**Hand-over after the visit to a cabling distributor**

They fit out offices and small data rooms whose cabinets are full. They want a shielded 24-port Cat 6 patch panel that takes half a rack unit, for about 20,000 panels a year.

**Must fit**
- 19-inch rack to IEC 60297, 0.5U: at most 22.2 mm high, slot centres 465.1 mm apart, M6 screws. The body passes a 450 mm opening.
- At most 100 mm deep from the face, cables and earth lead apart.
- 24 RJ45 ports to IEC 60603-7 in the face.
- Solid building cable, 22 to 26 AWG, 5.2 to 7.5 mm over the folded-back screen. Sizes get mixed in one panel.
- Installers own 110 and LSA punch-down tools, which strike with about 150 N.
- Every screen bonded to the cabinet's M6 earth stud.

**Must do**
- Cat 6: 250 MHz, 100 ohms, with any plug the standard allows.
- 750 matings a port.
- Power over Ethernet, 57 V and 0.5 A a wire, in closed, dry indoor cabinets; every contact rated for 1.5 A.
- Hold a 75 N pull on any latched cord, and 20 N of hanging cable at the rear.
- Wiring reached without tools once the panel is out; whatever closes it comes off with no more than 30 N.
- Bodies that hold live contacts: UL 94 V-0.
- At most 0.8 kg, for freight.

**Money:** 28 euros ex works. They compare us with panels filled with single shielded jacks, and will not pay more for the smaller height.

**Who makes it:** an ordinary network-hardware firm. It has assembly and soldering lines, moulding, machining, presses, welding and a paint line. Its suppliers offer die casting, plating, extrusions, circuit boards, cable, springs, labels and standard fasteners.

**Design reasoning**

## What half a unit leaves

The face is 21.4 mm high, which leaves 0.8 mm of the rack space free. Four cases size the panel:

- a 75 N pull on an end cord, which bends the ear
- 20 N of cable at the rear edge
- 150 N blows while wires are punched down
- a plug pressing eight springs, 750 times

The height is spent like this, from the bottom: flange 1.5, tray 1.0, room for solder tails 1.5, board 1.6, jack 13.4, shield 0.2, gap 0.7, lip 1.5. That makes 21.4 mm.

## Where ports and terminals go

| Choice | Option | Result |
|---|---|---|
| Ports | two rows | a mouth with its latch room is 9.3 high; two and two 1.5 mm flanges make 21.6 of 22.2, with 0.6 left for all walls: out |
| | **one row** | 24 at 15.9 mm, in three groups |
| Jacks | 24 single shielded ones | 24 bodies and 24 shields to make and fit |
| | **three gangs of eight** | three bodies and three shields: the price decides |
| Terminals | facing rearward on an upright board | at most 19.2 × 15.9 = 305 mm² of board a port, shared by tails from both sides |
| | **facing up on a flat board** | 139 × 53.1 / 8 = 923 mm² a port, backed by the tray |
| Terminal blocks | one row | 48 blocks 7.95 apart leave 2.95 mm between them for wires and tool |
| | **two staggered rows** | at least 8.8 mm between the blocks of a row; wires to the front row run between the rear blocks |
| Closing | lid with M3 screws on top | heads 2.4 high bring it to 23.8 mm, and need a tool |
| | **cover that slides off rearward** | flush with the lip |

The second row costs depth, but the panel ends 86 mm behind its face.

## An ear that holds a pulled cord

The end port is 195 mm from the middle and the slots are 232.5. The near ear therefore takes 75 × (232.5 + 195) / 465 = 69 N. The weakest section is at the flange's bend relief, 12.5 mm from the slot's centre, where 18.4 mm of height is left. With 1.5 mm of steel the stress is 69 × 12.5 / (18.4 × 1.5² / 6) = 125 MPa, of about 260. With 1.0 mm it would be 281 MPa, and with 1.2 mm 195, which leaves little for the stress peak at the relief, so the plate is 1.5 mm.

The pull reaches the ear through the jack's two pegs and its shield's soldered legs, the board, its two screws, the tray and the spot welds.

## A tray that takes the blow and the cables

The tray is 1 mm sheet, which these clinch nuts need. Forty-three bosses and six screw seats, all 1.5 mm high, back the boards beside the blocks. Solder tails end 0.6 mm above an insulating film, so live tails cannot reach earthed steel.

Behind the boards the tray steps up 7 mm to a shelf. The step stiffens it and lets wires pass over the board's edge. The cover's rear skirt ends 8.9 mm above the shelf, and a 7.5 mm cable with a 1 mm tie needs 8.5. Each cable is tied to its own T-shaped finger.

## Screens of mixed sizes

A rigid saddle for two cables would rest on the thick one and leave up to 2.3 mm over the thin one. Each side therefore needs its own spring. A straight 0.25 mm leaf has only about 5 mm between the screw's head and the cable's middle. Bent 2.3 mm, it would see 1.5 × 190,000 × 0.25 × 2.3 / 5² = 6,600 MPa, far past the roughly 1,330 MPa the strip springs back from. So each wing runs out and folds back under itself.

The shelf stays bare zinc. A 2.5 mm² lead joins it to the M6 stud.

## Contacts, crosstalk and power

Each contact is a 0.5 mm phosphor-bronze cantilever at 16 degrees, which a plug bends steeper. A bar in the housing preloads it. I estimate 1.0 to 2.4 N on the plug, to be tested. Gold 1.27 µm thick where the plug rubs serves the 750 matings.

The plug itself couples neighbouring wires. To cancel this, the contacts of pairs 1-2, 4-5 and 7-8 cross behind the plug's nose. This takes three contact shapes. Combs of copper fingers on the board are to cancel the rest.

A contact is 22 mm long and at least 0.2 mm² in section. It has under 16 milliohms, so 0.5 A makes under 4 mW and the rated 1.5 A under 36 mW. At 0.5 A all 192 contacts together make under 0.8 W, so I leave the case without vents. The blades, joints and boards' tracks add heat of their own, so the closed case isn't settled until the tracks are drawn and the whole heat is worked out and tested.

At the other end, a blade's 0.36 mm slit is narrower than 26 AWG copper, at 0.405 mm. The blades stand at 45 degrees to the wire.

## A cover without screws

Four tabs pass under the lip and two rails under the tray. At each side a tongue slit from the tray's wall clicks a 0.6 mm dimple into the cover. The dimple sits 42 mm from the tongue's root and is pressed in about 1.2 mm from its free place as the cover is pulled: 1.5 × 210,000 × 1 × 1.2 / 42² = 214 MPa, of 260. With the cover pushed 0.3 mm to one side it is about 270, so a slight set is possible: the tongue must become longer or its dimple lower before release, and then be tested.

In steel the cover would weigh 0.15 kg and bring the panel to 0.86, past the 0.8 allowed, and the ears and the nuts need the thicker sheets. So the cover is aluminium, still 0.6 mm: 0.05 kg, and the panel 0.86 - 0.10 = 0.76 kg. A conversion coating keeps its unpainted inside conductive.

## Materials and processes at 20,000 a year

| Piece | Material | Process | What it asks of the shape |
|---|---|---|---|
| Front plate | galvanised steel 1.5, black outside | blanked, formed, pierced, painted after welding | bend reliefs; the windows reach the lip's bend, so they are pierced last |
| Tray | galvanised steel 1.0 | progressive die | bosses with 45-degree walls |
| Cover | aluminium 5052, 0.6, black outside | progressive die, chromium(III) conversion coating, painted | no paint inside, for earthing |
| Film | PET 0.2, self-adhesive | steel-rule die | holes clear of the bosses |
| Board, 3 | FR4 1.6, two layers | etched, drilled | one layout, used three times |
| Jack housing, 3 | PBT-GF30 V0 | moulded | draft; cores shut at 3 degrees; no slides |
| Jack shield, 3 | hard brass 0.2, nickel | progressive die | one thickness for walls and springs |
| Contact carrier, 24 | PBT-GF30 V0 | moulded | open slots and snap hooks |
| Contacts, 192 | phosphor bronze 0.5, gold | high-speed die | bend radius 2 t |
| Terminal block, 48 | PC V0 | moulded | all hollows open up or down |
| Blade, 192 | phosphor bronze 0.4, tin | high-speed die | slit at least 0.8 t |
| Screen clamp, 12 | 301 spring strip 0.25 | progressive die | bend radius 4 t |

**Bought:** 18 M3 and one M4 clinch nuts, six M3 × 5, twelve M3 × 6 and one M4 × 5 screws, a toothed washer, and the earth lead with its lugs.

## Building it from the jack outwards

1. Press contacts into the carriers, snap the carriers into the housing from behind, and snap the shield on from the front.
2. Press blades into the blocks. Set jack and blocks on the board and solder.
3. Clinch the nuts, weld the tray to the front plate, paint the outside and stick in the film.
4. Lower each board behind the lip, 8 degrees nose down. Slide its jack into the window and screw it down.
5. Fit clamps and earth lead, test, and slide the cover on.

## Check against the brief

| Target | Verdict |
|---|---|
| 0.5U, at most 22.2 high | met: 21.4, cover on |
| Slots 465.1, opening 450 | met: 465.1, 7 wide for M6, body 442 |
| Depth 100 | met: 86 over the tie fingers |
| 24 RJ45 ports to IEC 60603-7 | number met; fit to the standard's gauges to be tested |
| 22 to 26 AWG, 110 and LSA tools | to be tested |
| 150 N blows | to be tested; on a bench I estimate the board gives 0.38 of its 0.6 mm |
| Cables 5.2 to 7.5, screens earthed | room not shown: 8.9 for 8.5, and 8.6 with the cover pressed down on the tray's walls, leave little for bending tolerances; add these up, and make the skirt shallower if they don't fit; clamp force and bond to be tested |
| Cat 6 | **miss expected with the worst plug: up to 1.5 dB**; 100 ohms not shown: the tracks' widths and gaps are to be worked out; see below |
| 750 matings | to be tested |
| 57 V, 0.5 A; rated 1.5 A | to be tested; a contact makes under 4 mW at 0.5 A and 36 mW at 1.5 A |
| 75 N on a cord | ear 125 of 260 MPa; whole path to be tested |
| 20 N of cable | to be tested; estimated 94 of 260 MPa and 1 mm of droop |
| Cover, no tools, 30 N | no tools: met; force estimated at 15 to 27 N, to be tested |
| V-0 bodies | PBT and PC grades and FR4 boards are V-0, but not shown at the thinnest walls: the suppliers' UL cards must cover these |
| 0.8 kg | not shown: 0.76 kg as drawn, without the lead's wire, solder and paint; first panels to be weighed |
| 28 euros | not costed: parts and work must be priced before release; ganged jacks, one board layout and folded sheet serve it |

**Weak spots, and what must change before release**

The model doesn't have the new copper combs and tracks or the changed catches yet.
- **Cat 6 is not proved.** With the worst plug I expect pairs 3-6 and 4-5 to fall up to 1.5 dB short. The copper combs and tracks must be laid out anew to win back at least 1.5 dB between these pairs with the worst plug, and still pass with every other plug allowed, and the combs then trimmed on first boards with a network analyser. That may take four copper layers, which cost more.
- **Punching down in the rack would bend the case.** The panel must be wired on a bench, and a sheet in the box must say so; the model doesn't have one yet.
- **Mass.** The aluminium cover costs more than a steel one, and its stiffness, catches and earthing must be tested. Only 0.04 kg is left for the earth lead's wire, solder, paint and sheet on the thick side, so these must be added up, the tray lightened if they come to more, and the first panels weighed.
- **Catches.** The tongues at the cover's sides must become longer or their dimples lower, so that they don't take a set, and then be tested.
- **Contacts.** A plug forced down in its mouth may leave the stiffest contact with a slight set. Its stress must be worked out, and its arm made longer or thinner if it yields. Its force on the next plug is to be tested.

design.py (build123d, millimetres) builds the pieces and their assembly, and ends with product, the parts list, where each made piece names the folder of its shop programs. Its other words: bodies: what moves as one, the first standing still; joins: how the copies of a body hold; joints: a tree, each at 0 in the pose drawn; after: joints that move first; holds_by: the pair that keeps a setting, or hand, or load; flexible: thin and springy; stops: copies that meet at the end of a range; cables: drawn only; order: each copy with the way it comes from, and how far; show: about six seconds of the product at work; stands: false if it is held, hung or bolted down; mounted: what a wall, door or bench holds; comes_out: pulls right out; limbs: a latch, tab or flap that bends as part of its piece; yearly: how many are made in a year; spec: the ratings, loads, sizes and flows of such a product; tools: tool points with their payload.

FILE: design.py
"""Half-height (0.5U) shielded Cat 6 patch panel with 24 ports."""
from math import atan, cos, degrees, radians, sin, tan

from build123d import *


EDGE_BREAK = 0.2  # on the cut edges of plate, tray and cover: they are brushed at the bench, outside the dies' programs

# Front plate: IEC 60297, 19 inch, 0.5U
WIDTH, HEIGHT, EAR_R = 482.6, 21.4, 3
SLOT_SPAN, SLOT_W, SLOT_H = 465.1, 7, 15.5
PLATE_T, PLATE_R = 1.5, 1.2
LIP_L, LIP_D = 425, 11
FLANGE_L = 440.2
FLANGE_D, CORNER_R = 20, 1.5
RELIEF_W, RELIEF_D, RELIEF_R = 2, 3, 0.75
WINDOW_W, WINDOW_H = 128.4, 14.2

# Ports: three gangs of eight
GANG_PITCH, PORT_PITCH = 139.5, 15.9
GANGS = [GANG_PITCH * i for i in (-1, 0, 1)]
PORTS = [PORT_PITCH * (i - 3.5) for i in range(8)]
WEBS = [x + PORT_PITCH / 2 for x in PORTS[:-1]]


def in_gangs(places, y):
    """The places of one gang, repeated across the panel."""
    return [(gang + x, y) for gang in GANGS for x in places]


# Tray: a floor under the boards, a step that stiffens it, a shelf at the cables' height and a comb for cable ties
TRAY_T, TRAY_R, TRAY_W = 1, 0.8, 436
TRAY_FRONT, STEP_Y, SHELF_END, SHELF_Z = 10, 58, 74, 9.5
FLOOR_Z = PLATE_T + TRAY_T
WALL_TO, WALL_TOP = 54, 20.5
BRACKET_X, BRACKET_Z = 208, (6, 18)  # each wall runs forward and turns in behind the face
TONGUE_ROOT, TONGUE_KNEE, TONGUE_W, TONGUE_SLIT = 18, 65, 9.5, 1.2
TONGUE_Z = WALL_TOP - TONGUE_W / 2
TIP_L, TIP_TURN, TIP_R = 6, 30, 3  # the tongue's tip leads the cover on
DIMPLE_Y, DIMPLE_D, DIMPLE_H = 60, 2, 0.6
TONGUE_FREE, CATCH_SWING = 0.9, 1.25  # degrees by which the free tongue stands out (4 N on the cover), and by which it gives
STEM_W, STEM_L, TEE_W, TEE_L, COMB_R = 8, 8, 12.5, 4, 1
BOSS_D, SEAT_D, BOSS_H, BOSS_Y = 3, 7, 1.5, (18, 28, 38.5, 48.5)
SCREW_X, SCREW_Y, CLAMP_Y = PORTS[::6], BOSS_Y[-1], 64.5
EARTH = (-210, 66.5)
M3_NUT, M4_NUT = (3, 4.2, 6.3, 1.5), (4, 5.4, 7.9, 2)  # self-clinching: thread, shank, body and its height
BOARD_SCREWS = in_gangs(SCREW_X, SCREW_Y)
CLAMPS = in_gangs(WEBS[::2], CLAMP_Y)
BOSSES = {SEAT_D: BOARD_SCREWS,  # they back the boards beside every terminal block and along both ends
          BOSS_D: in_gangs(WEBS[1::2], BOSS_Y[0]) + in_gangs(PORTS[::2], BOSS_Y[2]) + in_gangs(PORTS[2:6:2], BOSS_Y[3])
          + [(GANG_PITCH * (i - 1.5), y) for i in range(4) for y in BOSS_Y]}
FILM_T, FILM_W, FILM_FROM, FILM_TO = 0.2, 430, 11.5, 56.5
FILM_HOLES = {top + 2 * BOSS_H + 1: places for top, places in BOSSES.items()}

# Cover
COVER_W, COVER_D, SEAM = 442, 72, 0.2
COVER_T, COVER_R = 0.6, 0.6
COVER_END = COVER_D - 1.5  # of its side walls
TABS, TAB_W, TAB_SLIT, TAB_ROOT = (-207, -70, 70, 207), 6.4, 0.8, 13.6
TAB_TIP, TAB_LEAD = 5, (3, 0.8)  # a tab bears on the lip's bare underside, and slopes to find its way there
RAIL_W, RAIL_Z, RAIL_FROM, SKIRT_H, CATCH_HOLE = 5, 0.6, FLANGE_D + 1, 3, 3.6  # the skirt passes over the cables' ties

# Board, jack and terminals: x from the gang's middle, y from the face, z from the board's top
BOARD_W, BOARD_FRONT, BOARD_REAR, BOARD_T, BOARD_R = 139, 1.9, 55, 1.6, 1
BOARD_Z = FLOOR_Z + BOSS_H + BOARD_T
TAIL, POINT = BOARD_T + 0.7, 0.5  # of what is soldered through the board
CONTACT_HOLE, BLADE_HOLE, LEG_HOLE, PEG_HOLE, SCREW_HOLE = 0.9, 1.1, 1.3, 2.8, 3.2

# Jack housing: IEC 60603-7 (RJ45), latch up
JACK_L, JACK_H = len(PORTS) * PORT_PITCH, 13.4
JACK_D, DRAFT = 18.5, 0.5
SHUT_OFF = 3  # degrees to the pull at which the mould's halves shut on each other
MOUTH_W, MOUTH_H, MOUTH_Z = 11.9, 6.8, 3.1
MOUTH_TOP = MOUTH_Z + MOUTH_H
LATCH_W, LATCH_TOP, KEY_W, KEY_TOP = 6.3, 11.3, 4.06, 12.4
CATCH_Y, STOP_Y = 2.4, 8.5  # the latch's catch and the plug's stop
SILL_Y, WELL_W, COMB_SLOT = 3.8, 8.2, 0.65  # grooves in the sill guide the contacts' tips
BAR_END, BAR_TOP = 10.3, 6.6  # a bar behind the stop holds the contacts down
PEG_D, PEG_L, PEG_X = 2.5, TAIL + 0.6, WEBS[::6]  # the pegs find the board before the tails do
NUB_L, NUB_W, NUB_H = 1.5, 3, 0.4
POCKET_W, POCKET_STEM = 6.3, 4.4

# Jack shield
SHIELD_T, SHIELD_R = 0.2, 0.2
SHIELD_SILL = 2.4
SHIELD_MARGIN = 0.15  # its edges stand back from the mouth
FINGER_X, FINGER_W, FINGER_Z, FINGER_ROOT, FINGER_SLIT = 6.1, 2.6, 6.5, 7.1, 0.4
FINGER_CREST, FINGER_L = (5.75, 4.3), 5.2  # its crest wipes the plug's shell, 11.68 wide
LEAF_W, LEAF_TAIL, LEAF_FREE = 5, 2, 3  # leaves in the roof earth it to lip and cover, and stand 3 degrees higher when free
LEG_W, LEG_Y = 1, (4.5, 15.5)
END_TOP, ROOF_L = JACK_H - 0.4, JACK_L - 0.8  # its corners stay open
WINDOW_Z = BOARD_Z + (JACK_H + SHIELD_T) / 2

# Spring contacts and their carrier. The two contacts of pairs 1-2, 4-5 and 7-8 cross, one over the other, against crosstalk
CONTACT_PITCH, CONTACT_W = 1.016, 0.5  # IEC 60603-7
CONTACT_T, CONTACT_R, HEEL_W, PIN_W = 0.5, 1, 0.7, 0.4
ARM_TIP, ARM_SLOPE, KINK_Y, KINK_Z = 3, 16, 9.2, 4.5  # a plug bends the arm steeper, within the 13 to 24 degrees of IEC 60603-7
CROSSING, CROWN_Y = (10.3, 12.3), 12.8
PRELOAD = 3  # degrees by which the free arm stands higher than the bar lets it
SHORT, STRAIGHT, LONG = (15, -1, 34), (16, 0, 20), (17, 1, 0)  # row of the tail, its step aside in pitches, slope at the crossing
CONTACTS = {1: SHORT, 2: LONG, 3: STRAIGHT, 4: SHORT, 5: LONG, 6: STRAIGHT, 7: SHORT, 8: LONG}
PINS = {n: (CONTACT_PITCH * (4.5 - n + step), row) for n, (row, step, _) in CONTACTS.items()}
CARRIER_W, CARRIER_FRONT, CARRIER_T = 9.2, 7, 1.5
RUNNER_X, RUNNER_Z, RUNNER_T = 6.1, 1.1, 0.9
HOOK_W, HOOK_ROOT, HOOK_TIP, BARB = 1.1, 11.5, 1.8, 0.5
GRIP = 0.04  # interference of the tails in their plastic
BITE, BITE_Z = 0.1, (0.15, 0.6)  # how far their barbs stand out, and between which heights

# Terminal blocks and IDC blades, for 110 and LSA tools
BLOCK_L, BLOCK_W, BLOCK_H, BLOCK_FLOOR = 16.4, 5, 12, 1.2
BLOCK_X, BLOCK_ROWS = 9, (28, 45)
WIRE_PITCH, WIRE_SLOT, WIRE_Z, FUNNEL_W, FUNNEL_Z = 3.81, 1.4, 5.6, 2.8, 10.8
NIP_W, NIP_T = 0.8, 0.5  # ribs at both ends of a slot hold the laid wire by its insulation
BLADE_T, BLADE_W, BLADE_TOP, BLADE_TAIL, SLIT = 0.4, 3, 9.3, 0.8, 0.36
BLOCKS = [(x + side * BLOCK_X, BLOCK_ROWS[i % 2]) for i, x in enumerate(PORTS) for side in (1, -1)]
WAYS = [(WIRE_PITCH * (i - 1.5), 45 if i < 2 else -45) for i in range(4)]  # y and turn: the two pairs stand crosswise

# Screen clamp for two cables, and earth lead
CLAMP_T, CLAMP_W, CLAMP_HOLE, CLAMP_R = 0.25, 10, 3.4, 1
CLAMP_FOOT, CLAMP_TOP, CLAMP_REACH = 4.2, 8.5, 15.2  # each wing rises beside the screw and runs out over its cable
CLAMP_TURN, CLAMP_TIP = (6.6, 3.3), (6, 4.7)  # it turns back under itself, and its tip springs on a screen of 5.2 to 7.5 mm
PANEL_LUG, RACK_LUG = (4.3, 8, 12), (6.5, 11, 16)  # DIN 46234: hole, ring, and length from the hole
LUG_T, LUG_BARREL, LUG_CRIMP, WASHER_T = 0.8, 3.9, 5, 0.5
LEAD_D, LEAD_Y, LEAD_END = 3.5, 102, 60


def mirrored(points):
    """A line that is symmetric about x = 0, from its right half."""
    return [(-x, *rest) for x, *rest in reversed(points)] + points


def across(width, middle=0):
    return middle - width / 2, middle + width / 2


def barb(width):
    """The barb on the right edge of a tail, from the top down."""
    return [(width / 2, BITE_Z[1]), (width / 2 + BITE, BITE_Z[1]), (width / 2, BITE_Z[0])]


def point(width):
    """The point on the right edge of a tail."""
    return [(width / 2, POINT - TAIL), (width / 4, -TAIL)]


# Middle lines of the bent pieces
FACE_Y, LIP_Z = PLATE_T / 2, HEIGHT - PLATE_T / 2
PLATE_LINE = [(FLANGE_D, PLATE_T / 2), (FACE_Y, PLATE_T / 2), (FACE_Y, LIP_Z), (LIP_D, LIP_Z)]
FLOOR_MID, SHELF_MID, WALL_X = FLOOR_Z - TRAY_T / 2, SHELF_Z - TRAY_T / 2, (FLANGE_L - TRAY_T) / 2
TRAY_LINE = [(TRAY_FRONT, FLOOR_MID), (STEP_Y, FLOOR_MID), (STEP_Y, SHELF_MID), (SHELF_END, SHELF_MID)]
WALL_LINE = [(TRAY_W / 2, FLOOR_MID), (WALL_X, FLOOR_MID), (WALL_X, WALL_TOP)]
BRACKET_LINE = [(WALL_X, TRAY_FRONT), (WALL_X, PLATE_T + TRAY_T / 2), (BRACKET_X, PLATE_T + TRAY_T / 2)]
KNEE_X = (COVER_W - TRAY_T) / 2 - COVER_T  # the tongue's knee bears on the cover's bare inside
TONGUE_LEAN = degrees(atan((KNEE_X - WALL_X) / (TONGUE_KNEE - TONGUE_ROOT)))
TONGUE_LINE = [(WALL_X, TRAY_FRONT), (WALL_X, TONGUE_ROOT), (KNEE_X, TONGUE_KNEE),
               (KNEE_X - TIP_L * sin(radians(TIP_TURN)), TONGUE_KNEE + TIP_L * cos(radians(TIP_TURN)))]
TOP_MID, RAIL_MID, SIDE_X, SKIRT_Y = HEIGHT - COVER_T / 2, RAIL_Z + COVER_T / 2, (COVER_W - COVER_T) / 2, COVER_D - COVER_T / 2
COVER_LINE = mirrored([(SIDE_X, TOP_MID), (SIDE_X, RAIL_MID), (COVER_W / 2 - RAIL_W, RAIL_MID)])
SKIRT_LINE = [(COVER_END, TOP_MID), (SKIRT_Y, TOP_MID), (SKIRT_Y, HEIGHT - SKIRT_H)]
TAB_MID = TOP_MID - PLATE_T
TAB_LINE = [(TAB_ROOT, TOP_MID), (TAB_ROOT - TAB_SLIT, TOP_MID), (LIP_D + SEAM, TAB_MID), (TAB_TIP + TAB_LEAD[0], TAB_MID), (TAB_TIP, TAB_MID - TAB_LEAD[1])]
SHIELD_Y, ROOF_MID, END_X = SHIELD_T / 2, JACK_H + SHIELD_T / 2, (JACK_L + SHIELD_T) / 2
ROOF_LINE = [(SHIELD_Y, 0), (SHIELD_Y, ROOF_MID), (JACK_D, ROOF_MID)]
END_LINE = mirrored([(END_X, SHIELD_Y), (END_X, JACK_D)])
FINGER_LINE = [(FINGER_ROOT, SHIELD_Y), (FINGER_X, SHIELD_Y), FINGER_CREST, (FINGER_X, FINGER_L)]
CLAMP_LINE = mirrored([(CLAMP_FOOT, CLAMP_T / 2), (CLAMP_FOOT, CLAMP_TOP), *[(CLAMP_REACH, z) for z in CLAMP_TURN], CLAMP_TIP])


def leaf_line(root, crest, sheet):
    """Out of the shield's roof, up to the underside of a sheet of the case, and down again as a lead-in."""
    rise = HEIGHT - sheet - BOARD_Z - JACK_H - SHIELD_T
    return [(root - 0.5, ROOF_MID), (root, ROOF_MID), (crest, ROOF_MID + rise), (crest + LEAF_TAIL, ROOF_MID + 0.3 * rise)]


LEAVES = [(WEBS, leaf_line(1.2, 10.2, PLATE_T)), (PORTS[::7], leaf_line(8.8, 15.8, COVER_T))]


def on_arm(y):
    return KINK_Z + (y - KINK_Y) * tan(radians(ARM_SLOPE))


def contact_line(row, slope):
    """Up from the board, forward over the heel and down to the sill as the spring arm."""
    top = KINK_Z + (CROWN_Y - KINK_Y) * tan(radians(slope))
    crown = [(CROWN_Y, top)] if slope else []
    return [(row, -TAIL), (row, top), *crown, (KINK_Y, KINK_Z), (ARM_TIP, on_arm(ARM_TIP))]


def contact_edge(step, side):
    """One edge of a contact, as (x, y) from its tail's line: the heel narrows and steps aside to the arm."""
    return [(side * HEEL_W / 2, CROSSING[1]), (side * CONTACT_W / 2 - step * CONTACT_PITCH, CROSSING[0])]


# Outlines, as (x, y) or (x, y, corner radius), and holes
TEE_OUTLINE = mirrored([(TEE_W / 2, STEM_L + TEE_L, COMB_R), (TEE_W / 2, STEM_L, COMB_R), (STEM_W / 2, STEM_L, COMB_R), (STEM_W / 2, 0, 0)])
MOUTH_CORNERS = [(KEY_W, KEY_TOP), (KEY_W, LATCH_TOP), (LATCH_W, LATCH_TOP), (LATCH_W, MOUTH_TOP), (MOUTH_W, MOUTH_TOP)]
OPENING = mirrored([(width / 2 + SHIELD_MARGIN, z + SHIELD_MARGIN) for width, z in MOUTH_CORNERS] + [(MOUTH_W / 2 + SHIELD_MARGIN, SHIELD_SILL)])
CONTACT_TAIL = [*barb(HEEL_W), (HEEL_W / 2, 0), (PIN_W / 2, 0), *point(PIN_W)]
BLADE_SLIT = [(0.4, 2.2, 0.3), (0.4, 5, 0.2), (SLIT / 2, 5.4, 0.2), (SLIT / 2, 8, 0.4), (1, BLADE_TOP, 0)]  # eye, slit and cutting V
BLADE_BODY = [(BLADE_W / 2, BLADE_TOP, 0.2), (BLADE_W / 2, BLOCK_FLOOR, 0.2), (BLADE_TAIL / 2, BLOCK_FLOOR, 0),
              *[(x, z, 0) for x, z in barb(BLADE_TAIL) + point(BLADE_TAIL)]]
NUB_WINDOW = (STOP_Y - NUB_L - 0.2, STOP_Y + 0.25), across(NUB_W + 0.5, JACK_H / 2)
LEGS = [(side * END_X, y) for side in (-1, 1) for y in LEG_Y]
BOARD_HOLES = {CONTACT_HOLE: [(port + x, y) for port in PORTS for x, y in PINS.values()],
               BLADE_HOLE: [(x, y + way) for x, y in BLOCKS for way, _ in WAYS],
               LEG_HOLE: LEGS, PEG_HOLE: [(x, STOP_Y) for x in PEG_X], SCREW_HOLE: [(x, SCREW_Y) for x in SCREW_X]}


def bent(plane, line, thickness, radius):
    """The section of a bent strip, from its middle line and the inside radius of its bends."""
    with BuildSketch(plane) as section:
        with BuildLine():
            FilletPolyline(line, radius=radius + thickness / 2)
        trace(line_width=thickness)
    return section.sketch


def rounded(outline):
    """A face from (x, y, corner radius)."""
    with BuildSketch() as face:
        Polygon([(x, y) for x, y, _ in outline[::-1]], align=None)
        for x, y, radius in outline:
            if radius:
                fillet(face.vertices().sort_by_distance((x, y))[0], radius)
    return face.sketch


def cut_edges(piece, thickness):
    """The square edges that the punches leave on both sides of a sheet."""
    normals = {}
    for face in piece.faces():
        for edge in face.edges():
            normals.setdefault(edge, []).append(face.normal_at(edge @ 0.5))
    return ShapeList(edge for edge, sides in normals.items() if abs(sides[0].dot(sides[-1])) < 0.1 and abs(edge.length - thickness) > 0.001)


def span(x, y, z, mode=Mode.ADD):
    """A box between two values of x, y and z."""
    with Locations((sum(x) / 2, sum(y) / 2, sum(z) / 2)):
        Box(*(abs(b - a) for a, b in (x, y, z)), mode=mode)


def drafted(width, z, y, angle=DRAFT):
    """A block between two heights that tapers by the mould's draft from the first y to the second."""
    with BuildPart() as block:
        with BuildSketch(Plane.XZ.offset(-y[0])):
            with Locations((0, sum(z) / 2)):
                Rectangle(width, z[1] - z[0])
        extrude(amount=y[0] - y[1], taper=angle)
    return block.part


def shutting(width, z, y):
    """A core from the rear, as wide as its nose. From the first y to the second it shuts on the mould's other half, so its sides and underside lean more."""
    rear = width + 2 * (y[1] - y[0]) * tan(radians(SHUT_OFF)) + 2 * (JACK_D - y[1]) * tan(radians(DRAFT))
    return drafted(width, z, (y[0], JACK_D), -SHUT_OFF) & drafted(rear, (z[0] - 1, z[1]), (JACK_D, y[0]))


ON = (Align.CENTER, Align.CENTER, Align.MIN)


def emboss(top, height):
    """A round boss with walls at 45 degrees, pushed up out of the tray's sheet, whose top is z = 0."""
    Cone(top / 2 + height, top / 2, height, align=ON)
    with Locations((0, 0, -TRAY_T)):
        Cone(top / 2 + height, top / 2, height, align=ON, mode=Mode.SUBTRACT)


def plate_flange(line, length, corner=0):
    """A flange that is folded back from the face."""
    with BuildPart() as flange:
        extrude(bent(Plane.YZ, line, PLATE_T, PLATE_R), length / 2, both=True)
        if corner:
            fillet(flange.edges().filter_by(Axis.Z).group_by(Axis.Y)[-1], corner)
        chamfer(cut_edges(flange, PLATE_T), EDGE_BREAK)
    return flange.part


def make_front_plate():
    middle = (FACE_Y, HEIGHT / 2)
    with BuildPart() as plate:
        with BuildSketch(Plane.XZ):
            with Locations((0, HEIGHT / 2)):
                RectangleRounded(WIDTH, HEIGHT, EAR_R)
                with GridLocations(SLOT_SPAN, 0, 2, 1):
                    SlotOverall(SLOT_H, SLOT_W, rotation=90, mode=Mode.SUBTRACT)
            for length, z in ((FLANGE_L, 0), (LIP_L, HEIGHT)):  # bend reliefs
                with Locations((0, z)):
                    Rectangle(length, 2 * RELIEF_D, mode=Mode.SUBTRACT)
                    with GridLocations(length + RELIEF_W, 0, 2, 1):
                        RectangleRounded(RELIEF_W, 2 * RELIEF_D, RELIEF_R, mode=Mode.SUBTRACT)
                        Rectangle(RELIEF_W, 2 * RELIEF_R, mode=Mode.SUBTRACT)
        extrude(amount=-PLATE_T)
        chamfer(cut_edges(plate, PLATE_T), EDGE_BREAK)
        add([plate_flange(PLATE_LINE[:2] + [middle], FLANGE_L, CORNER_R), plate_flange([middle] + PLATE_LINE[2:], LIP_L)])
        with BuildSketch(Plane.XZ):
            with Locations([(x, WINDOW_Z) for x in GANGS]):
                Rectangle(WINDOW_W, WINDOW_H)
        extrude(amount=-PLATE_T - PLATE_R, mode=Mode.SUBTRACT)
        chamfer(plate.edges(Select.LAST).filter_by_position(Axis.Y, -1, EDGE_BREAK), EDGE_BREAK)  # the windows' front edges
    return plate.part

def tray_wall():
    """The right wall. Its upper half is slit free and runs on as a spring tongue."""
    with BuildPart() as wall:
        extrude(bent(Plane.XY.offset(TONGUE_Z), TONGUE_LINE, TRAY_T, TRAY_R), TONGUE_W / 2, both=True)
        fillet(wall.faces().sort_by(Axis.Y)[-1].edges().sort_by(SortBy.LENGTH)[:2], TIP_R)
        chamfer(cut_edges(wall, TRAY_T), EDGE_BREAK)
        with Locations(Pos(WALL_X, TONGUE_ROOT, TONGUE_Z) * Rot(Z=-TONGUE_LEAN) * Pos(TRAY_T / 2, DIMPLE_Y - TONGUE_ROOT) * Rot(Y=90)):
            emboss(DIMPLE_D, DIMPLE_H)
        for top, end in ((WALL_TOP, TONGUE_ROOT), (WALL_TOP - TONGUE_W - TONGUE_SLIT, WALL_TO)):
            extrude(bent(Plane.XZ.offset(-TRAY_FRONT), WALL_LINE[:2] + [(WALL_X, top)], TRAY_T, TRAY_R), end - TRAY_FRONT, dir=(0, 1, 0))
        extrude(bent(Plane.XY.offset(BRACKET_Z[0]), BRACKET_LINE, TRAY_T, TRAY_R), BRACKET_Z[1] - BRACKET_Z[0], dir=(0, 0, 1))
    return wall.part

def tie_finger():
    """One T of the comb, with its root in the shelf."""
    with BuildPart() as finger:
        with BuildSketch():
            add(rounded(TEE_OUTLINE))
            Rectangle(STEM_W, 2 * TRAY_T)
        extrude(amount=-TRAY_T)
        chamfer(cut_edges(finger, TRAY_T), EDGE_BREAK)
    return finger.part


def make_tray():
    wall = tray_wall()
    with BuildPart() as tray:
        extrude(bent(Plane.YZ, TRAY_LINE, TRAY_T, TRAY_R), TRAY_W / 2, both=True)
        fillet(tray.edges().filter_by(Axis.Z).group_by(Axis.Y)[-1], CORNER_R)
        add([wall, wall.mirror(Plane.YZ)])
        chamfer(tray.edges().filter_by(Axis.X).group_by(Axis.Y)[-1], EDGE_BREAK)  # it runs on round the ends of shelf and step
        with Locations([(x, y, SHELF_Z) for x, y in in_gangs(PORTS, SHELF_END)]):
            add(tie_finger())
        for top, places in BOSSES.items():
            with Locations([(x, y, FLOOR_Z) for x, y in places]):
                emboss(top, BOSS_H)
        for shank, places in ((M3_NUT[1], BOARD_SCREWS + CLAMPS), (M4_NUT[1], [EARTH])):
            with Locations(places):
                Hole(shank / 2)
    return tray.part


def make_cover():
    with BuildPart() as cover:
        extrude(bent(Plane.XZ.offset(-PLATE_T), COVER_LINE, COVER_T, COVER_R), COVER_END - PLATE_T, dir=(0, 1, 0))
        extrude(bent(Plane.YZ, SKIRT_LINE, COVER_T, COVER_R), LIP_L / 2, both=True)
        span(across(LIP_L + 2 * SEAM), (0, LIP_D + SEAM), (0, HEIGHT), Mode.SUBTRACT)  # room for the lip
        fillet(cover.edges().filter_by(Axis.Z).group_by(Axis.Y)[0].group_by(Axis.Z)[-1], COVER_R)  # leads the cover's ends past it
        span(across(COVER_W), (0, RAIL_FROM), (0, FLOOR_Z), Mode.SUBTRACT)  # room for the flange
        with Locations([(x, 0) for x in TABS]):
            span(across(TAB_W + 2 * TAB_SLIT), (0, TAB_ROOT), (0, HEIGHT), Mode.SUBTRACT)
        for x in TABS:
            extrude(bent(Plane.YZ.offset(x), TAB_LINE, COVER_T, COVER_R), TAB_W / 2, both=True)
        chamfer(cut_edges(cover, COVER_T), EDGE_BREAK)
        with Locations(Pos(0, DIMPLE_Y, TONGUE_Z) * Rot(Y=90)):
            Hole(CATCH_HOLE / 2)
    return cover.part


def make_film():
    with BuildPart() as film:
        with BuildSketch():
            with Locations((0, (FILM_FROM + FILM_TO) / 2)):
                RectangleRounded(FILM_W, FILM_TO - FILM_FROM, BOARD_R)
            for diameter, places in FILM_HOLES.items():
                with Locations(places):
                    Circle(diameter / 2, mode=Mode.SUBTRACT)
        extrude(amount=FILM_T)
    return film.part


def make_board():
    with BuildPart() as board:
        with BuildSketch():
            with Locations((0, (BOARD_FRONT + BOARD_REAR) / 2)):
                RectangleRounded(BOARD_W, BOARD_REAR - BOARD_FRONT, BOARD_R)
            for diameter, places in BOARD_HOLES.items():
                with Locations(places):
                    Circle(diameter / 2, mode=Mode.SUBTRACT)
        extrude(amount=BOARD_T)
    return board.part


def port_front():
    """The hollows of one port that open to the front."""
    with BuildPart() as port:
        add(drafted(MOUTH_W + 0.1, (MOUTH_Z - 0.05, MOUTH_TOP + 0.05), (SHIELD_T, STOP_Y)))  # wider at the face, so that the draft leaves the plug room
        span(across(WELL_W), (STOP_Y, BAR_END), (BAR_TOP, MOUTH_TOP - 0.1))  # room for the plug's nose
        span(across(LATCH_W), (SHIELD_T, CATCH_Y), (MOUTH_Z + 1, LATCH_TOP))
        span(across(KEY_W), (SHIELD_T, CATCH_Y), (MOUTH_Z + 1, KEY_TOP))
        add(drafted(2 * FINGER_ROOT, across(FINGER_W + 2 * FINGER_SLIT, FINGER_Z), (SHIELD_T, FINGER_L + 0.6)))  # room for the shield's fingers
        for side in (1, -1):  # windows for the carrier's barbs
            span((side * (CARRIER_W / 2 - 0.1), side * (RUNNER_X + BARB + 0.25)), (SHIELD_T, SILL_Y), (RUNNER_Z - 0.1, RUNNER_Z + RUNNER_T + 0.1))
    return port.part


def port_rear():
    """The hollows of one port that open to the rear."""
    land = [(y, on_arm(y) + CONTACT_T / 2 / cos(radians(ARM_SLOPE))) for y in (STOP_Y, KINK_Y - 0.2)]
    with BuildPart() as port:
        add(shutting((len(PINS) - 1) * CONTACT_PITCH + COMB_SLOT, (-0.1, MOUTH_TOP), (SILL_Y, STOP_Y)))  # the contacts' well
        with BuildSketch(Plane.YZ):  # it passes under the bar
            Polygon((SILL_Y, MOUTH_Z + 0.1), *land, (BAR_END, BAR_TOP - 0.6), (BAR_END, JACK_H), (SILL_Y, JACK_H), align=None)
        extrude(amount=WELL_W, both=True, mode=Mode.SUBTRACT)
        with BuildSketch(Plane.YZ):  # grooves in the sill
            Polygon((ARM_TIP - 0.3, 0), (SILL_Y, -0.1), (SILL_Y, MOUTH_Z + 0.1), (ARM_TIP - 0.3, MOUTH_Z), align=None)
        groove = extrude(amount=COMB_SLOT / 2, both=True, mode=Mode.PRIVATE)
        with GridLocations(CONTACT_PITCH, 0, len(PINS), 1):
            add(groove)
        add(shutting(LATCH_W, (MOUTH_TOP - 0.1, KEY_TOP + 0.12), (CATCH_Y, BAR_END)))  # behind the catches
        add(shutting(CARRIER_W + 0.15, (-0.1, CARRIER_T), (CARRIER_FRONT, STOP_Y)))  # the carrier's slot and stop
        add(drafted(2 * RUNNER_X + 0.45, (RUNNER_Z - 0.22, RUNNER_Z + RUNNER_T + 0.22), (JACK_D, SILL_Y)))  # grooves for the runners
    return port.part


def web_pocket():
    """Cores the wall between two ports from the rear."""
    with BuildPart() as pocket:
        add(drafted(POCKET_W, (MOUTH_TOP + 1, KEY_TOP), (JACK_D, CATCH_Y + 2)))
        add(drafted(POCKET_STEM, (MOUTH_Z + 0.3, MOUTH_TOP + 1.5), (JACK_D, STOP_Y + 1.3)))
    return pocket.part


def make_jack_housing():
    with BuildPart() as housing:
        for end in (SHIELD_T, JACK_D):  # parted at the plug's stop
            add(drafted(JACK_L, (0, JACK_H), (STOP_Y, end)))
        chamfer(housing.faces().sort_by(Axis.Y)[0].edges(), SHIELD_R)
        with Locations([(x, STOP_Y, -PEG_L) for x in PEG_X]):
            Cylinder(PEG_D / 2, PEG_L + 0.5, align=ON)
        chamfer(housing.edges().group_by(Axis.Z)[0], POINT)
        with BuildSketch(Plane.XY.offset(JACK_H / 2)):  # nubs that hold the shield
            Polygon(mirrored([(JACK_L / 2 - 0.1, STOP_Y - NUB_L), (JACK_L / 2 + NUB_H, STOP_Y - 0.3), (JACK_L / 2 + NUB_H, STOP_Y)]), align=None)
        extrude(amount=NUB_W / 2, both=True)
        with Locations([(x, 0) for x in PORTS]):
            add(port_front(), mode=Mode.SUBTRACT)
            add(port_rear(), mode=Mode.SUBTRACT)
        with Locations([(x, 0) for x in WEBS]):
            add(web_pocket(), mode=Mode.SUBTRACT)
    return housing.part


def make_jack_shield():
    with BuildPart() as shield:
        extrude(bent(Plane.YZ, ROOF_LINE, SHIELD_T, SHIELD_R), ROOF_L / 2, both=True)
        extrude(bent(Plane.XY, END_LINE, SHIELD_T, SHIELD_R), END_TOP, dir=(0, 0, 1))
        span(across(JACK_L + 1), *NUB_WINDOW, Mode.SUBTRACT)
        with Locations(LEGS):
            span(across(SHIELD_T), across(LEG_W), (-TAIL, 0))
        with BuildSketch(Plane.XZ):
            with Locations([(x, 0) for x in PORTS]):
                Polygon(OPENING[::-1], align=None)
                with Locations((0, FINGER_Z)):
                    Rectangle(2 * FINGER_ROOT, FINGER_W + 2 * FINGER_SLIT)
        extrude(amount=SHIELD_T, dir=(0, 1, 0), mode=Mode.SUBTRACT)
        finger = extrude(bent(Plane.XY.offset(FINGER_Z), FINGER_LINE, SHIELD_T, SHIELD_R), FINGER_W / 2, both=True, mode=Mode.PRIVATE)
        with Locations([(x, 0) for x in PORTS]):
            add([finger, finger.mirror(Plane.YZ)])
        for places, line in LEAVES:
            leaf = extrude(bent(Plane.YZ, line, SHIELD_T, SHIELD_R), LEAF_W / 2, both=True, mode=Mode.PRIVATE)
            with Locations([(x, 0) for x in places]):
                span(across(LEAF_W + 2 * FINGER_SLIT), (line[0][0], line[-1][0] + 2 * FINGER_SLIT), across(1, ROOF_MID), Mode.SUBTRACT)
                add(leaf)
    return shield.part


def make_contact_carrier():
    with BuildPart() as carrier:
        span(across(CARRIER_W), (CARRIER_FRONT, JACK_D), (0, CARRIER_T))
        with BuildSketch(Plane.XY.offset(RUNNER_Z)):  # runners that end in snap hooks
            inner, hook = CARRIER_W / 2 - 0.4, RUNNER_X - HOOK_W
            Polygon((inner, JACK_D), (inner, HOOK_ROOT), (hook, HOOK_ROOT), (hook, HOOK_TIP), (RUNNER_X - 0.2, HOOK_TIP),
                    (RUNNER_X + BARB, SILL_Y - 0.6), (RUNNER_X + BARB, SILL_Y - 0.2), (RUNNER_X, SILL_Y - 0.2), (RUNNER_X, JACK_D), align=None)
            mirror(about=Plane.YZ)
        extrude(amount=RUNNER_T, dir=(0, 0, 1))
        with Locations(list(PINS.values())):
            span(across(HEEL_W - GRIP), across(CONTACT_T), (0, CARRIER_T), Mode.SUBTRACT)
    return carrier.part


def contact(row, step, slope):
    right, left = ([(edge[0][0], JACK_D), *edge, (edge[1][0], 0)] for edge in (contact_edge(step, 1), contact_edge(step, -1)))
    with BuildPart() as spring:
        extrude(bent(Plane.YZ, contact_line(row, slope), CONTACT_T, CONTACT_R), 2 * CONTACT_PITCH, both=True)
        with BuildSketch(Plane.XY.offset(BITE_Z[1])):
            Polygon(left + right[::-1], align=None)
        extrude(amount=JACK_H, mode=Mode.INTERSECT)
        with BuildSketch(Plane.XZ.offset(-row)):
            Polygon(mirrored(CONTACT_TAIL[1:])[::-1], align=None)
        extrude(amount=CONTACT_T / 2, both=True)
    return spring.part


def make_short_contact():
    return contact(*SHORT)


def make_straight_contact():
    return contact(*STRAIGHT)


def make_long_contact():
    return contact(*LONG)


def make_terminal_block():
    with BuildPart() as block:
        with BuildSketch():
            RectangleRounded(BLOCK_W, BLOCK_L, 0.6)
        extrude(amount=BLOCK_H, taper=DRAFT)
        for width, reach in ((NIP_W, BLOCK_W), (WIRE_SLOT, BLOCK_W / 2 - NIP_T)):  # wire slots, with funnels that part the pairs
            with BuildSketch(Plane.YZ):
                with Locations([(y, 0) for y, _ in WAYS]):
                    add(rounded(mirrored([(width / 2 - 0.05, WIRE_Z, 0.3), (width / 2, FUNNEL_Z, 0), (FUNNEL_W / 2, BLOCK_H, 0)])))
            extrude(amount=reach, both=True, mode=Mode.SUBTRACT)
        places = [Pos(0, y) * Rot(Z=turn) for y, turn in WAYS]
        with BuildSketch(Plane.XY.offset(BLOCK_H)):  # blade pockets
            with Locations(places):
                RectangleRounded(BLADE_W + 0.3, BLADE_T + 0.5, 0.25)
        extrude(amount=BLOCK_FLOOR - BLOCK_H, taper=DRAFT, mode=Mode.SUBTRACT)
        with Locations(places):
            span(across(BLADE_TAIL - GRIP), across(BLADE_T), (0, BLOCK_FLOOR), Mode.SUBTRACT)
    return block.part


def make_idc_blade():
    with BuildPart() as blade:
        with BuildSketch(Plane.XZ):
            add(rounded(mirrored(BLADE_SLIT + BLADE_BODY)))
        extrude(amount=BLADE_T / 2, both=True)
    return blade.part


def make_screen_clamp():
    with BuildPart() as clamp:
        extrude(bent(Plane.XZ, CLAMP_LINE, CLAMP_T, CLAMP_R), CLAMP_W / 2, both=True)
        Hole(CLAMP_HOLE / 2)
    return clamp.part


def pan_screw(thread, length, head, height):
    """ISO 7045, with its cross recess."""
    with BuildPart() as screw:
        Cylinder(head / 2, height, align=ON)
        fillet(screw.edges().sort_by(Axis.Z)[-1], height / 2)
        with Locations((0, 0, -length)):
            Cylinder(thread / 2, length, align=ON)
        with Locations((0, 0, height)), PolarLocations(0, 2, angular_range=180):
            Box(thread, thread / 4, height, mode=Mode.SUBTRACT)
    return screw.part


def clinch_nut(thread, shank, body, height):
    """Its body stands on z = 0, and its shank goes down into the sheet."""
    with BuildPart() as nut:
        Cylinder(body / 2, height, align=ON)
        with Locations((0, 0, -0.9)):
            Cylinder(shank / 2, 0.9, align=ON)
        Hole(thread / 2)
    return nut.part


def make_toothed_washer():
    """DIN 6798 A, M4, pressed flat."""
    with BuildPart() as washer:
        Cylinder(4, WASHER_T, align=ON)
        Hole(2.15)
        with PolarLocations(4, 12):
            Box(2, 0.5, 4 * WASHER_T, mode=Mode.SUBTRACT)
    return washer.part


def ring_lug(hole, ring, length):
    """DIN 46234, with its barrel along +y."""
    with BuildPart() as lug:
        with BuildSketch():
            Circle(ring / 2)
            Rectangle(LUG_BARREL, length - LUG_CRIMP + 1, align=(Align.CENTER, Align.MIN))
            Circle(hole / 2, mode=Mode.SUBTRACT)
        extrude(amount=LUG_T)
        with BuildSketch(Plane.XZ.offset(-length)):
            with Locations((0, LUG_BARREL / 2)):
                Circle(LUG_BARREL / 2)
                Circle(LUG_BARREL / 2 - LUG_T, mode=Mode.SUBTRACT)
        extrude(amount=LUG_CRIMP)
    return lug.part

if __name__ == "__main__":
    board, housing, shield, carrier = make_board(), make_jack_housing(), make_jack_shield(), make_contact_carrier()
    short, straight, long = make_short_contact(), make_straight_contact(), make_long_contact()
    block, blade, clamp, nut = make_terminal_block(), make_idc_blade(), make_screen_clamp(), clinch_nut(*M3_NUT)
    board_screw, clamp_screw = pan_screw(3, 5, 5.6, 2.4), pan_screw(3, 6, 5.6, 2.4)
    under_sheet = Pos(Z=-TRAY_T) * Rot(X=180)
    seats = [Pos(x, y, BOARD_Z - BOARD_T) for x, y in BOARD_SCREWS] + [Pos(x, y, SHELF_Z) for x, y in CLAMPS]
    gangs = [Pos(x, 0, BOARD_Z) for x in GANGS]
    ports = [gang * Pos(x, 0) for gang in gangs for x in PORTS]
    blocks = [gang * Pos(x, y) for gang in gangs for x, y in BLOCKS]
    assembly = Compound(children=[
        Location() * make_front_plate(),  # Front plate-1
        Location() * make_tray(),  # Tray-1
        Location() * make_cover(),  # Cover-1
        *[seat * under_sheet * nut for seat in seats],  # Clinch nut
        Pos(*EARTH, SHELF_Z) * under_sheet * clinch_nut(*M4_NUT),  # Earth nut-1
        Pos(0, 0, FLOOR_Z) * make_film(),  # Insulating film-1
        *[place * Pos(Z=-BOARD_T) * board for place in gangs],  # Board
        *[place * housing for place in gangs],  # Jack housing
        *[place * shield for place in gangs],  # Jack shield
        *[place * carrier for place in ports],  # Contact carrier
        *[place * Pos(x, 0) * short for place in ports for x, y in PINS.values() if y == SHORT[0]],  # Short contact
        *[place * Pos(x, 0) * straight for place in ports for x, y in PINS.values() if y == STRAIGHT[0]],  # Straight contact
        *[place * Pos(x, 0) * long for place in ports for x, y in PINS.values() if y == LONG[0]],  # Long contact
        *[place * block for place in blocks],  # Terminal block
        *[place * Pos(0, y) * Rot(Z=turn) * blade for place in blocks for y, turn in WAYS],  # IDC blade
        *[Pos(x, y, BOARD_Z) * board_screw for x, y in BOARD_SCREWS],  # Board screw
        *[Pos(x, y, SHELF_Z) * clamp for x, y in CLAMPS],  # Screen clamp
        *[Pos(x, y, SHELF_Z + CLAMP_T) * clamp_screw for x, y in CLAMPS],  # Clamp screw
        Pos(*EARTH, SHELF_Z) * make_toothed_washer(),  # Toothed washer-1
        Pos(*EARTH, SHELF_Z + WASHER_T) * ring_lug(*PANEL_LUG),  # Panel earth lug-1
        Pos(*EARTH, SHELF_Z + WASHER_T + LUG_T) * pan_screw(4, 5, 8, 3.1),  # Earth screw-1
        Pos(LEAD_END + RACK_LUG[2], LEAD_Y) * Rot(Z=90) * ring_lug(*RACK_LUG),  # Rack earth lug-1
    ])


def copies(piece, count, owner=0):
    """The names of the copies that belong to one owner, each owner having count of them."""
    return [f"{piece}-{owner * count + i + 1}" for i in range(count)]


def contacts(port):
    """The contacts of one port, from the lowest kind to the highest."""
    return [copies("Long contact", 3, port), copies("Straight contact", 2, port), copies("Short contact", 3, port)]


def module_joins(gang):
    board, housing, shield = (f"{piece}-{gang + 1}" for piece in ("Board", "Jack housing", "Jack shield"))
    joins = [[shield, housing, "snap"], [shield, board, "solder"]]
    for port, carrier in enumerate(copies("Contact carrier", 8, gang), 8 * gang):
        joins += [[carrier, housing, "snap"]]
        joins += [join for kind in contacts(port) for pin in kind for join in ([pin, carrier, "press"], [pin, board, "solder"])]
    for n, block in enumerate(copies("Terminal block", 16, gang), 16 * gang):
        joins += [join for blade in copies("IDC blade", 4, n) for join in ([blade, block, "press"], [blade, board, "solder"])]
    return joins


UP, DOWN, FRONT, REAR = [0, 0, 1], [0, 0, -1], [0, -1, 0], [0, 1, 0]

def put(names, way, travel=20):
    return {"put": names, "from": way, "travel": travel}


def module_steps(gang):
    """One board with its jack and terminals is built aside, then lowered nose down behind the lip, slid into its window and laid flat."""
    jack, module = f"jack {gang + 1}", f"module {gang + 1}"
    ports, blocks = range(8 * gang, 8 * gang + 8), range(16 * gang, 16 * gang + 16)
    return [
        *[{"group": f"insert {n + 1}", "steps": [{"put": [f"Contact carrier-{n + 1}"]}, *[put(kind, UP) for kind in contacts(n)]]} for n in ports],
        {"group": jack, "steps": [{"put": [f"Jack housing-{gang + 1}"]}, *[put([f"@insert {n + 1}"], REAR) for n in ports],
                                  put([f"Jack shield-{gang + 1}"], FRONT)]},
        *[{"group": f"terminal {n + 1}", "steps": [{"put": [f"Terminal block-{n + 1}"]}, put(copies("IDC blade", 4, n), UP)]} for n in blocks],
        {"group": module, "steps": [{"put": [f"Board-{gang + 1}"]}, put([f"@{jack}"], UP), *[put([f"@terminal {n + 1}"], UP) for n in blocks]]},
        {"put": [f"@{module}"], "turn": {"at": [0, LIP_D / 2, 32], "axis": [1, 0, 0], "angle": 8}, "path": [[0, 10, 1.4], [0, 0, 25]]},
    ]


def catch(name, side):
    """A tongue of the tray's wall, whose dimple clicks into the cover."""
    inside, outside = side * (FLANGE_L / 2 - TIP_L), side * (FLANGE_L / 2 + 2)
    reach = (TONGUE_W + TONGUE_SLIT) / 2
    return {"name": name, "of": "Tray-1", "at": [side * (FLANGE_L - TRAY_T) / 2, TONGUE_ROOT, TONGUE_Z], "axis": [0, 0, side], "range": [0, CATCH_SWING],
            "box": [[min(inside, outside), TONGUE_ROOT, TONGUE_Z - reach], [max(inside, outside), TONGUE_KNEE + TIP_L, TONGUE_Z + reach]]}


PRESSED, FREE = {"left catch": CATCH_SWING, "right catch": CATCH_SWING}, {"left catch": 0, "right catch": 0}
NUTS = [*copies("Clinch nut", len(BOARD_SCREWS + CLAMPS)), "Earth nut-1"]
product = {
    "name": "0.5U 24-port shielded Cat 6 patch panel",
    "yearly": 20000,
    "pieces": {
        "Front plate": {"folder": "front_plate", "material": "galvanised steel DX51D", "finish": "#1c1c1f paint"},
        "Tray": {"folder": "tray", "material": "galvanised steel DX51D", "finish": "zinc steel"},
        "Cover": {"folder": "cover", "material": "aluminium 5052", "finish": "#1c1c1f paint"},
        "Insulating film": {"folder": "film", "material": "PET", "finish": "white plastic"},
        "Board": {"folder": "board", "material": "FR4"},
        "Jack housing": {"folder": "jack_housing", "material": "PBT-GF30 V0", "finish": "black plastic"},
        "Jack shield": {"folder": "jack_shield", "material": "brass C260", "finish": "nickel", "flexible": True},  # hard-rolled strip
        "Contact carrier": {"folder": "contact_carrier", "material": "PBT-GF30 V0", "finish": "black plastic"},
        # The contacts are C5210 in spring temper
        "Short contact": {"folder": "short_contact", "material": "phosphor bronze", "finish": "gold", "flexible": True},
        "Straight contact": {"folder": "straight_contact", "material": "phosphor bronze", "finish": "gold", "flexible": True},
        "Long contact": {"folder": "long_contact", "material": "phosphor bronze", "finish": "gold", "flexible": True},
        "Terminal block": {"folder": "terminal_block", "material": "PC V0", "finish": "white plastic"},
        "IDC blade": {"folder": "idc_blade", "material": "phosphor bronze", "finish": "tin"},
        "Screen clamp": {"folder": "screen_clamp", "material": "stainless spring steel 301", "finish": "stainless steel", "flexible": True},
        "Clinch nut": {"bought": "CLINCH M3"},
        "Earth nut": {"bought": "CLINCH M4"},
        "Board screw": {"bought": "ISO7045 M3x5"},
        "Clamp screw": {"bought": "ISO7045 M3x6"},
        "Earth screw": {"bought": "ISO7045 M4x5"},
        "Toothed washer": {"bought": "toothed lock washer DIN 6798 A 4.3", "material": "steel", "finish": "zinc steel"},
        "Panel earth lug": {"bought": "ring terminal DIN 46234 4-2.5", "material": "copper", "finish": "tin"},
        "Rack earth lug": {"bought": "ring terminal DIN 46234 6-2.5", "material": "copper", "finish": "tin"},
    },
    "bodies": {"frame": ["Front plate-1"], "cover": ["Cover-1"]},
    "joins": [["Tray-1", "Front plate-1", "weld"],  # spot welds: ten along the flange, behind the lip, and one high in each bracket, close to the wall
              *[[nut, "Tray-1", "press"] for nut in NUTS],  # clinched: the sheet flows into a groove of the shank
              ["Insulating film-1", "Tray-1", "glue"],  # self-adhesive
              *[join for gang in range(3) for join in module_joins(gang)]],
    "limbs": [catch("left catch", -1), catch("right catch", 1)],
    # Both catches hold the cover, and no finger presses them: a pull on the cover cams them in
    "joints": [{"name": "cover", "type": "slide", "on": "frame", "moves": "cover", "at": [0, DIMPLE_Y, TONGUE_Z], "axis": REAR,
                "range": [0, 100], "comes_out": True, "after": PRESSED, "holds_by": ["left catch", "Cover-1"]}],
    "stops": [{"joint": "cover", "at": 0, "between": ["Cover-1", "Front plate-1"]}],
    "cables": [{"d": LEAD_D, "finish": "#7fae2a plastic", "through": [  # green-yellow earth lead of 2.5 mm2, bought with both lugs crimped on
        ["frame", [EARTH[0], EARTH[1] + PANEL_LUG[2], SHELF_Z + WASHER_T + LUG_BARREL / 2], REAR],
        ["frame", [EARTH[0] + 20, LEAD_Y, LUG_BARREL / 2], [1, 0, 0]],
        ["frame", [LEAD_END, LEAD_Y, LUG_BARREL / 2], [1, 0, 0]]]}],
    "order": [
        {"group": "tray", "steps": [{"put": ["Tray-1"]}, put(NUTS, DOWN)]},
        {"put": ["Front plate-1"]}, put(["@tray"], REAR, 25), put(["Insulating film-1"], UP, 25),
        *[step for gang in range(3) for step in module_steps(gang)],
        put(copies("Board screw", len(BOARD_SCREWS)), UP),
        put(copies("Screen clamp", len(CLAMPS)), UP), put(copies("Clamp screw", len(CLAMPS)), UP),
        put(["Toothed washer-1"], UP), put(["Panel earth lug-1", "Rack earth lug-1"], UP), put(["Earth screw-1"], UP),
        put(["Cover-1"], REAR, 100),
    ],
    "show": [{"move": PRESSED, "seconds": 0.4}, {"move": {"cover": 100}, "seconds": 2}, {"move": FREE, "seconds": 0.6},
             {"move": PRESSED, "seconds": 0.6}, {"move": {"cover": 0}, "seconds": 2}, {"move": FREE, "seconds": 0.4}],
    "stands": False,
    "mounted": ["Front plate-1"],
    "spec": {"size": [WIDTH, None, HEIGHT], "grams": 764, "watts": 0,
             "mates": [["Front plate-1", "rack 19 0.5U"], ["Jack housing-1", "RJ45 jack"]],
             "amps": {"Long contact-1": 1.5, "IDC blade-1": 1.5},
             "loads": [{"on": "Jack housing-2", "newtons": 75, "way": FRONT},  # a pull on a latched plug
                       {"on": "Tray-1", "newtons": 20, "way": DOWN, "at": [0, SHELF_END, SHELF_Z]}],  # the cables' weight
             "swap": {"pull": FRONT, "grip": "Front plate-1", "tools": True}},
}
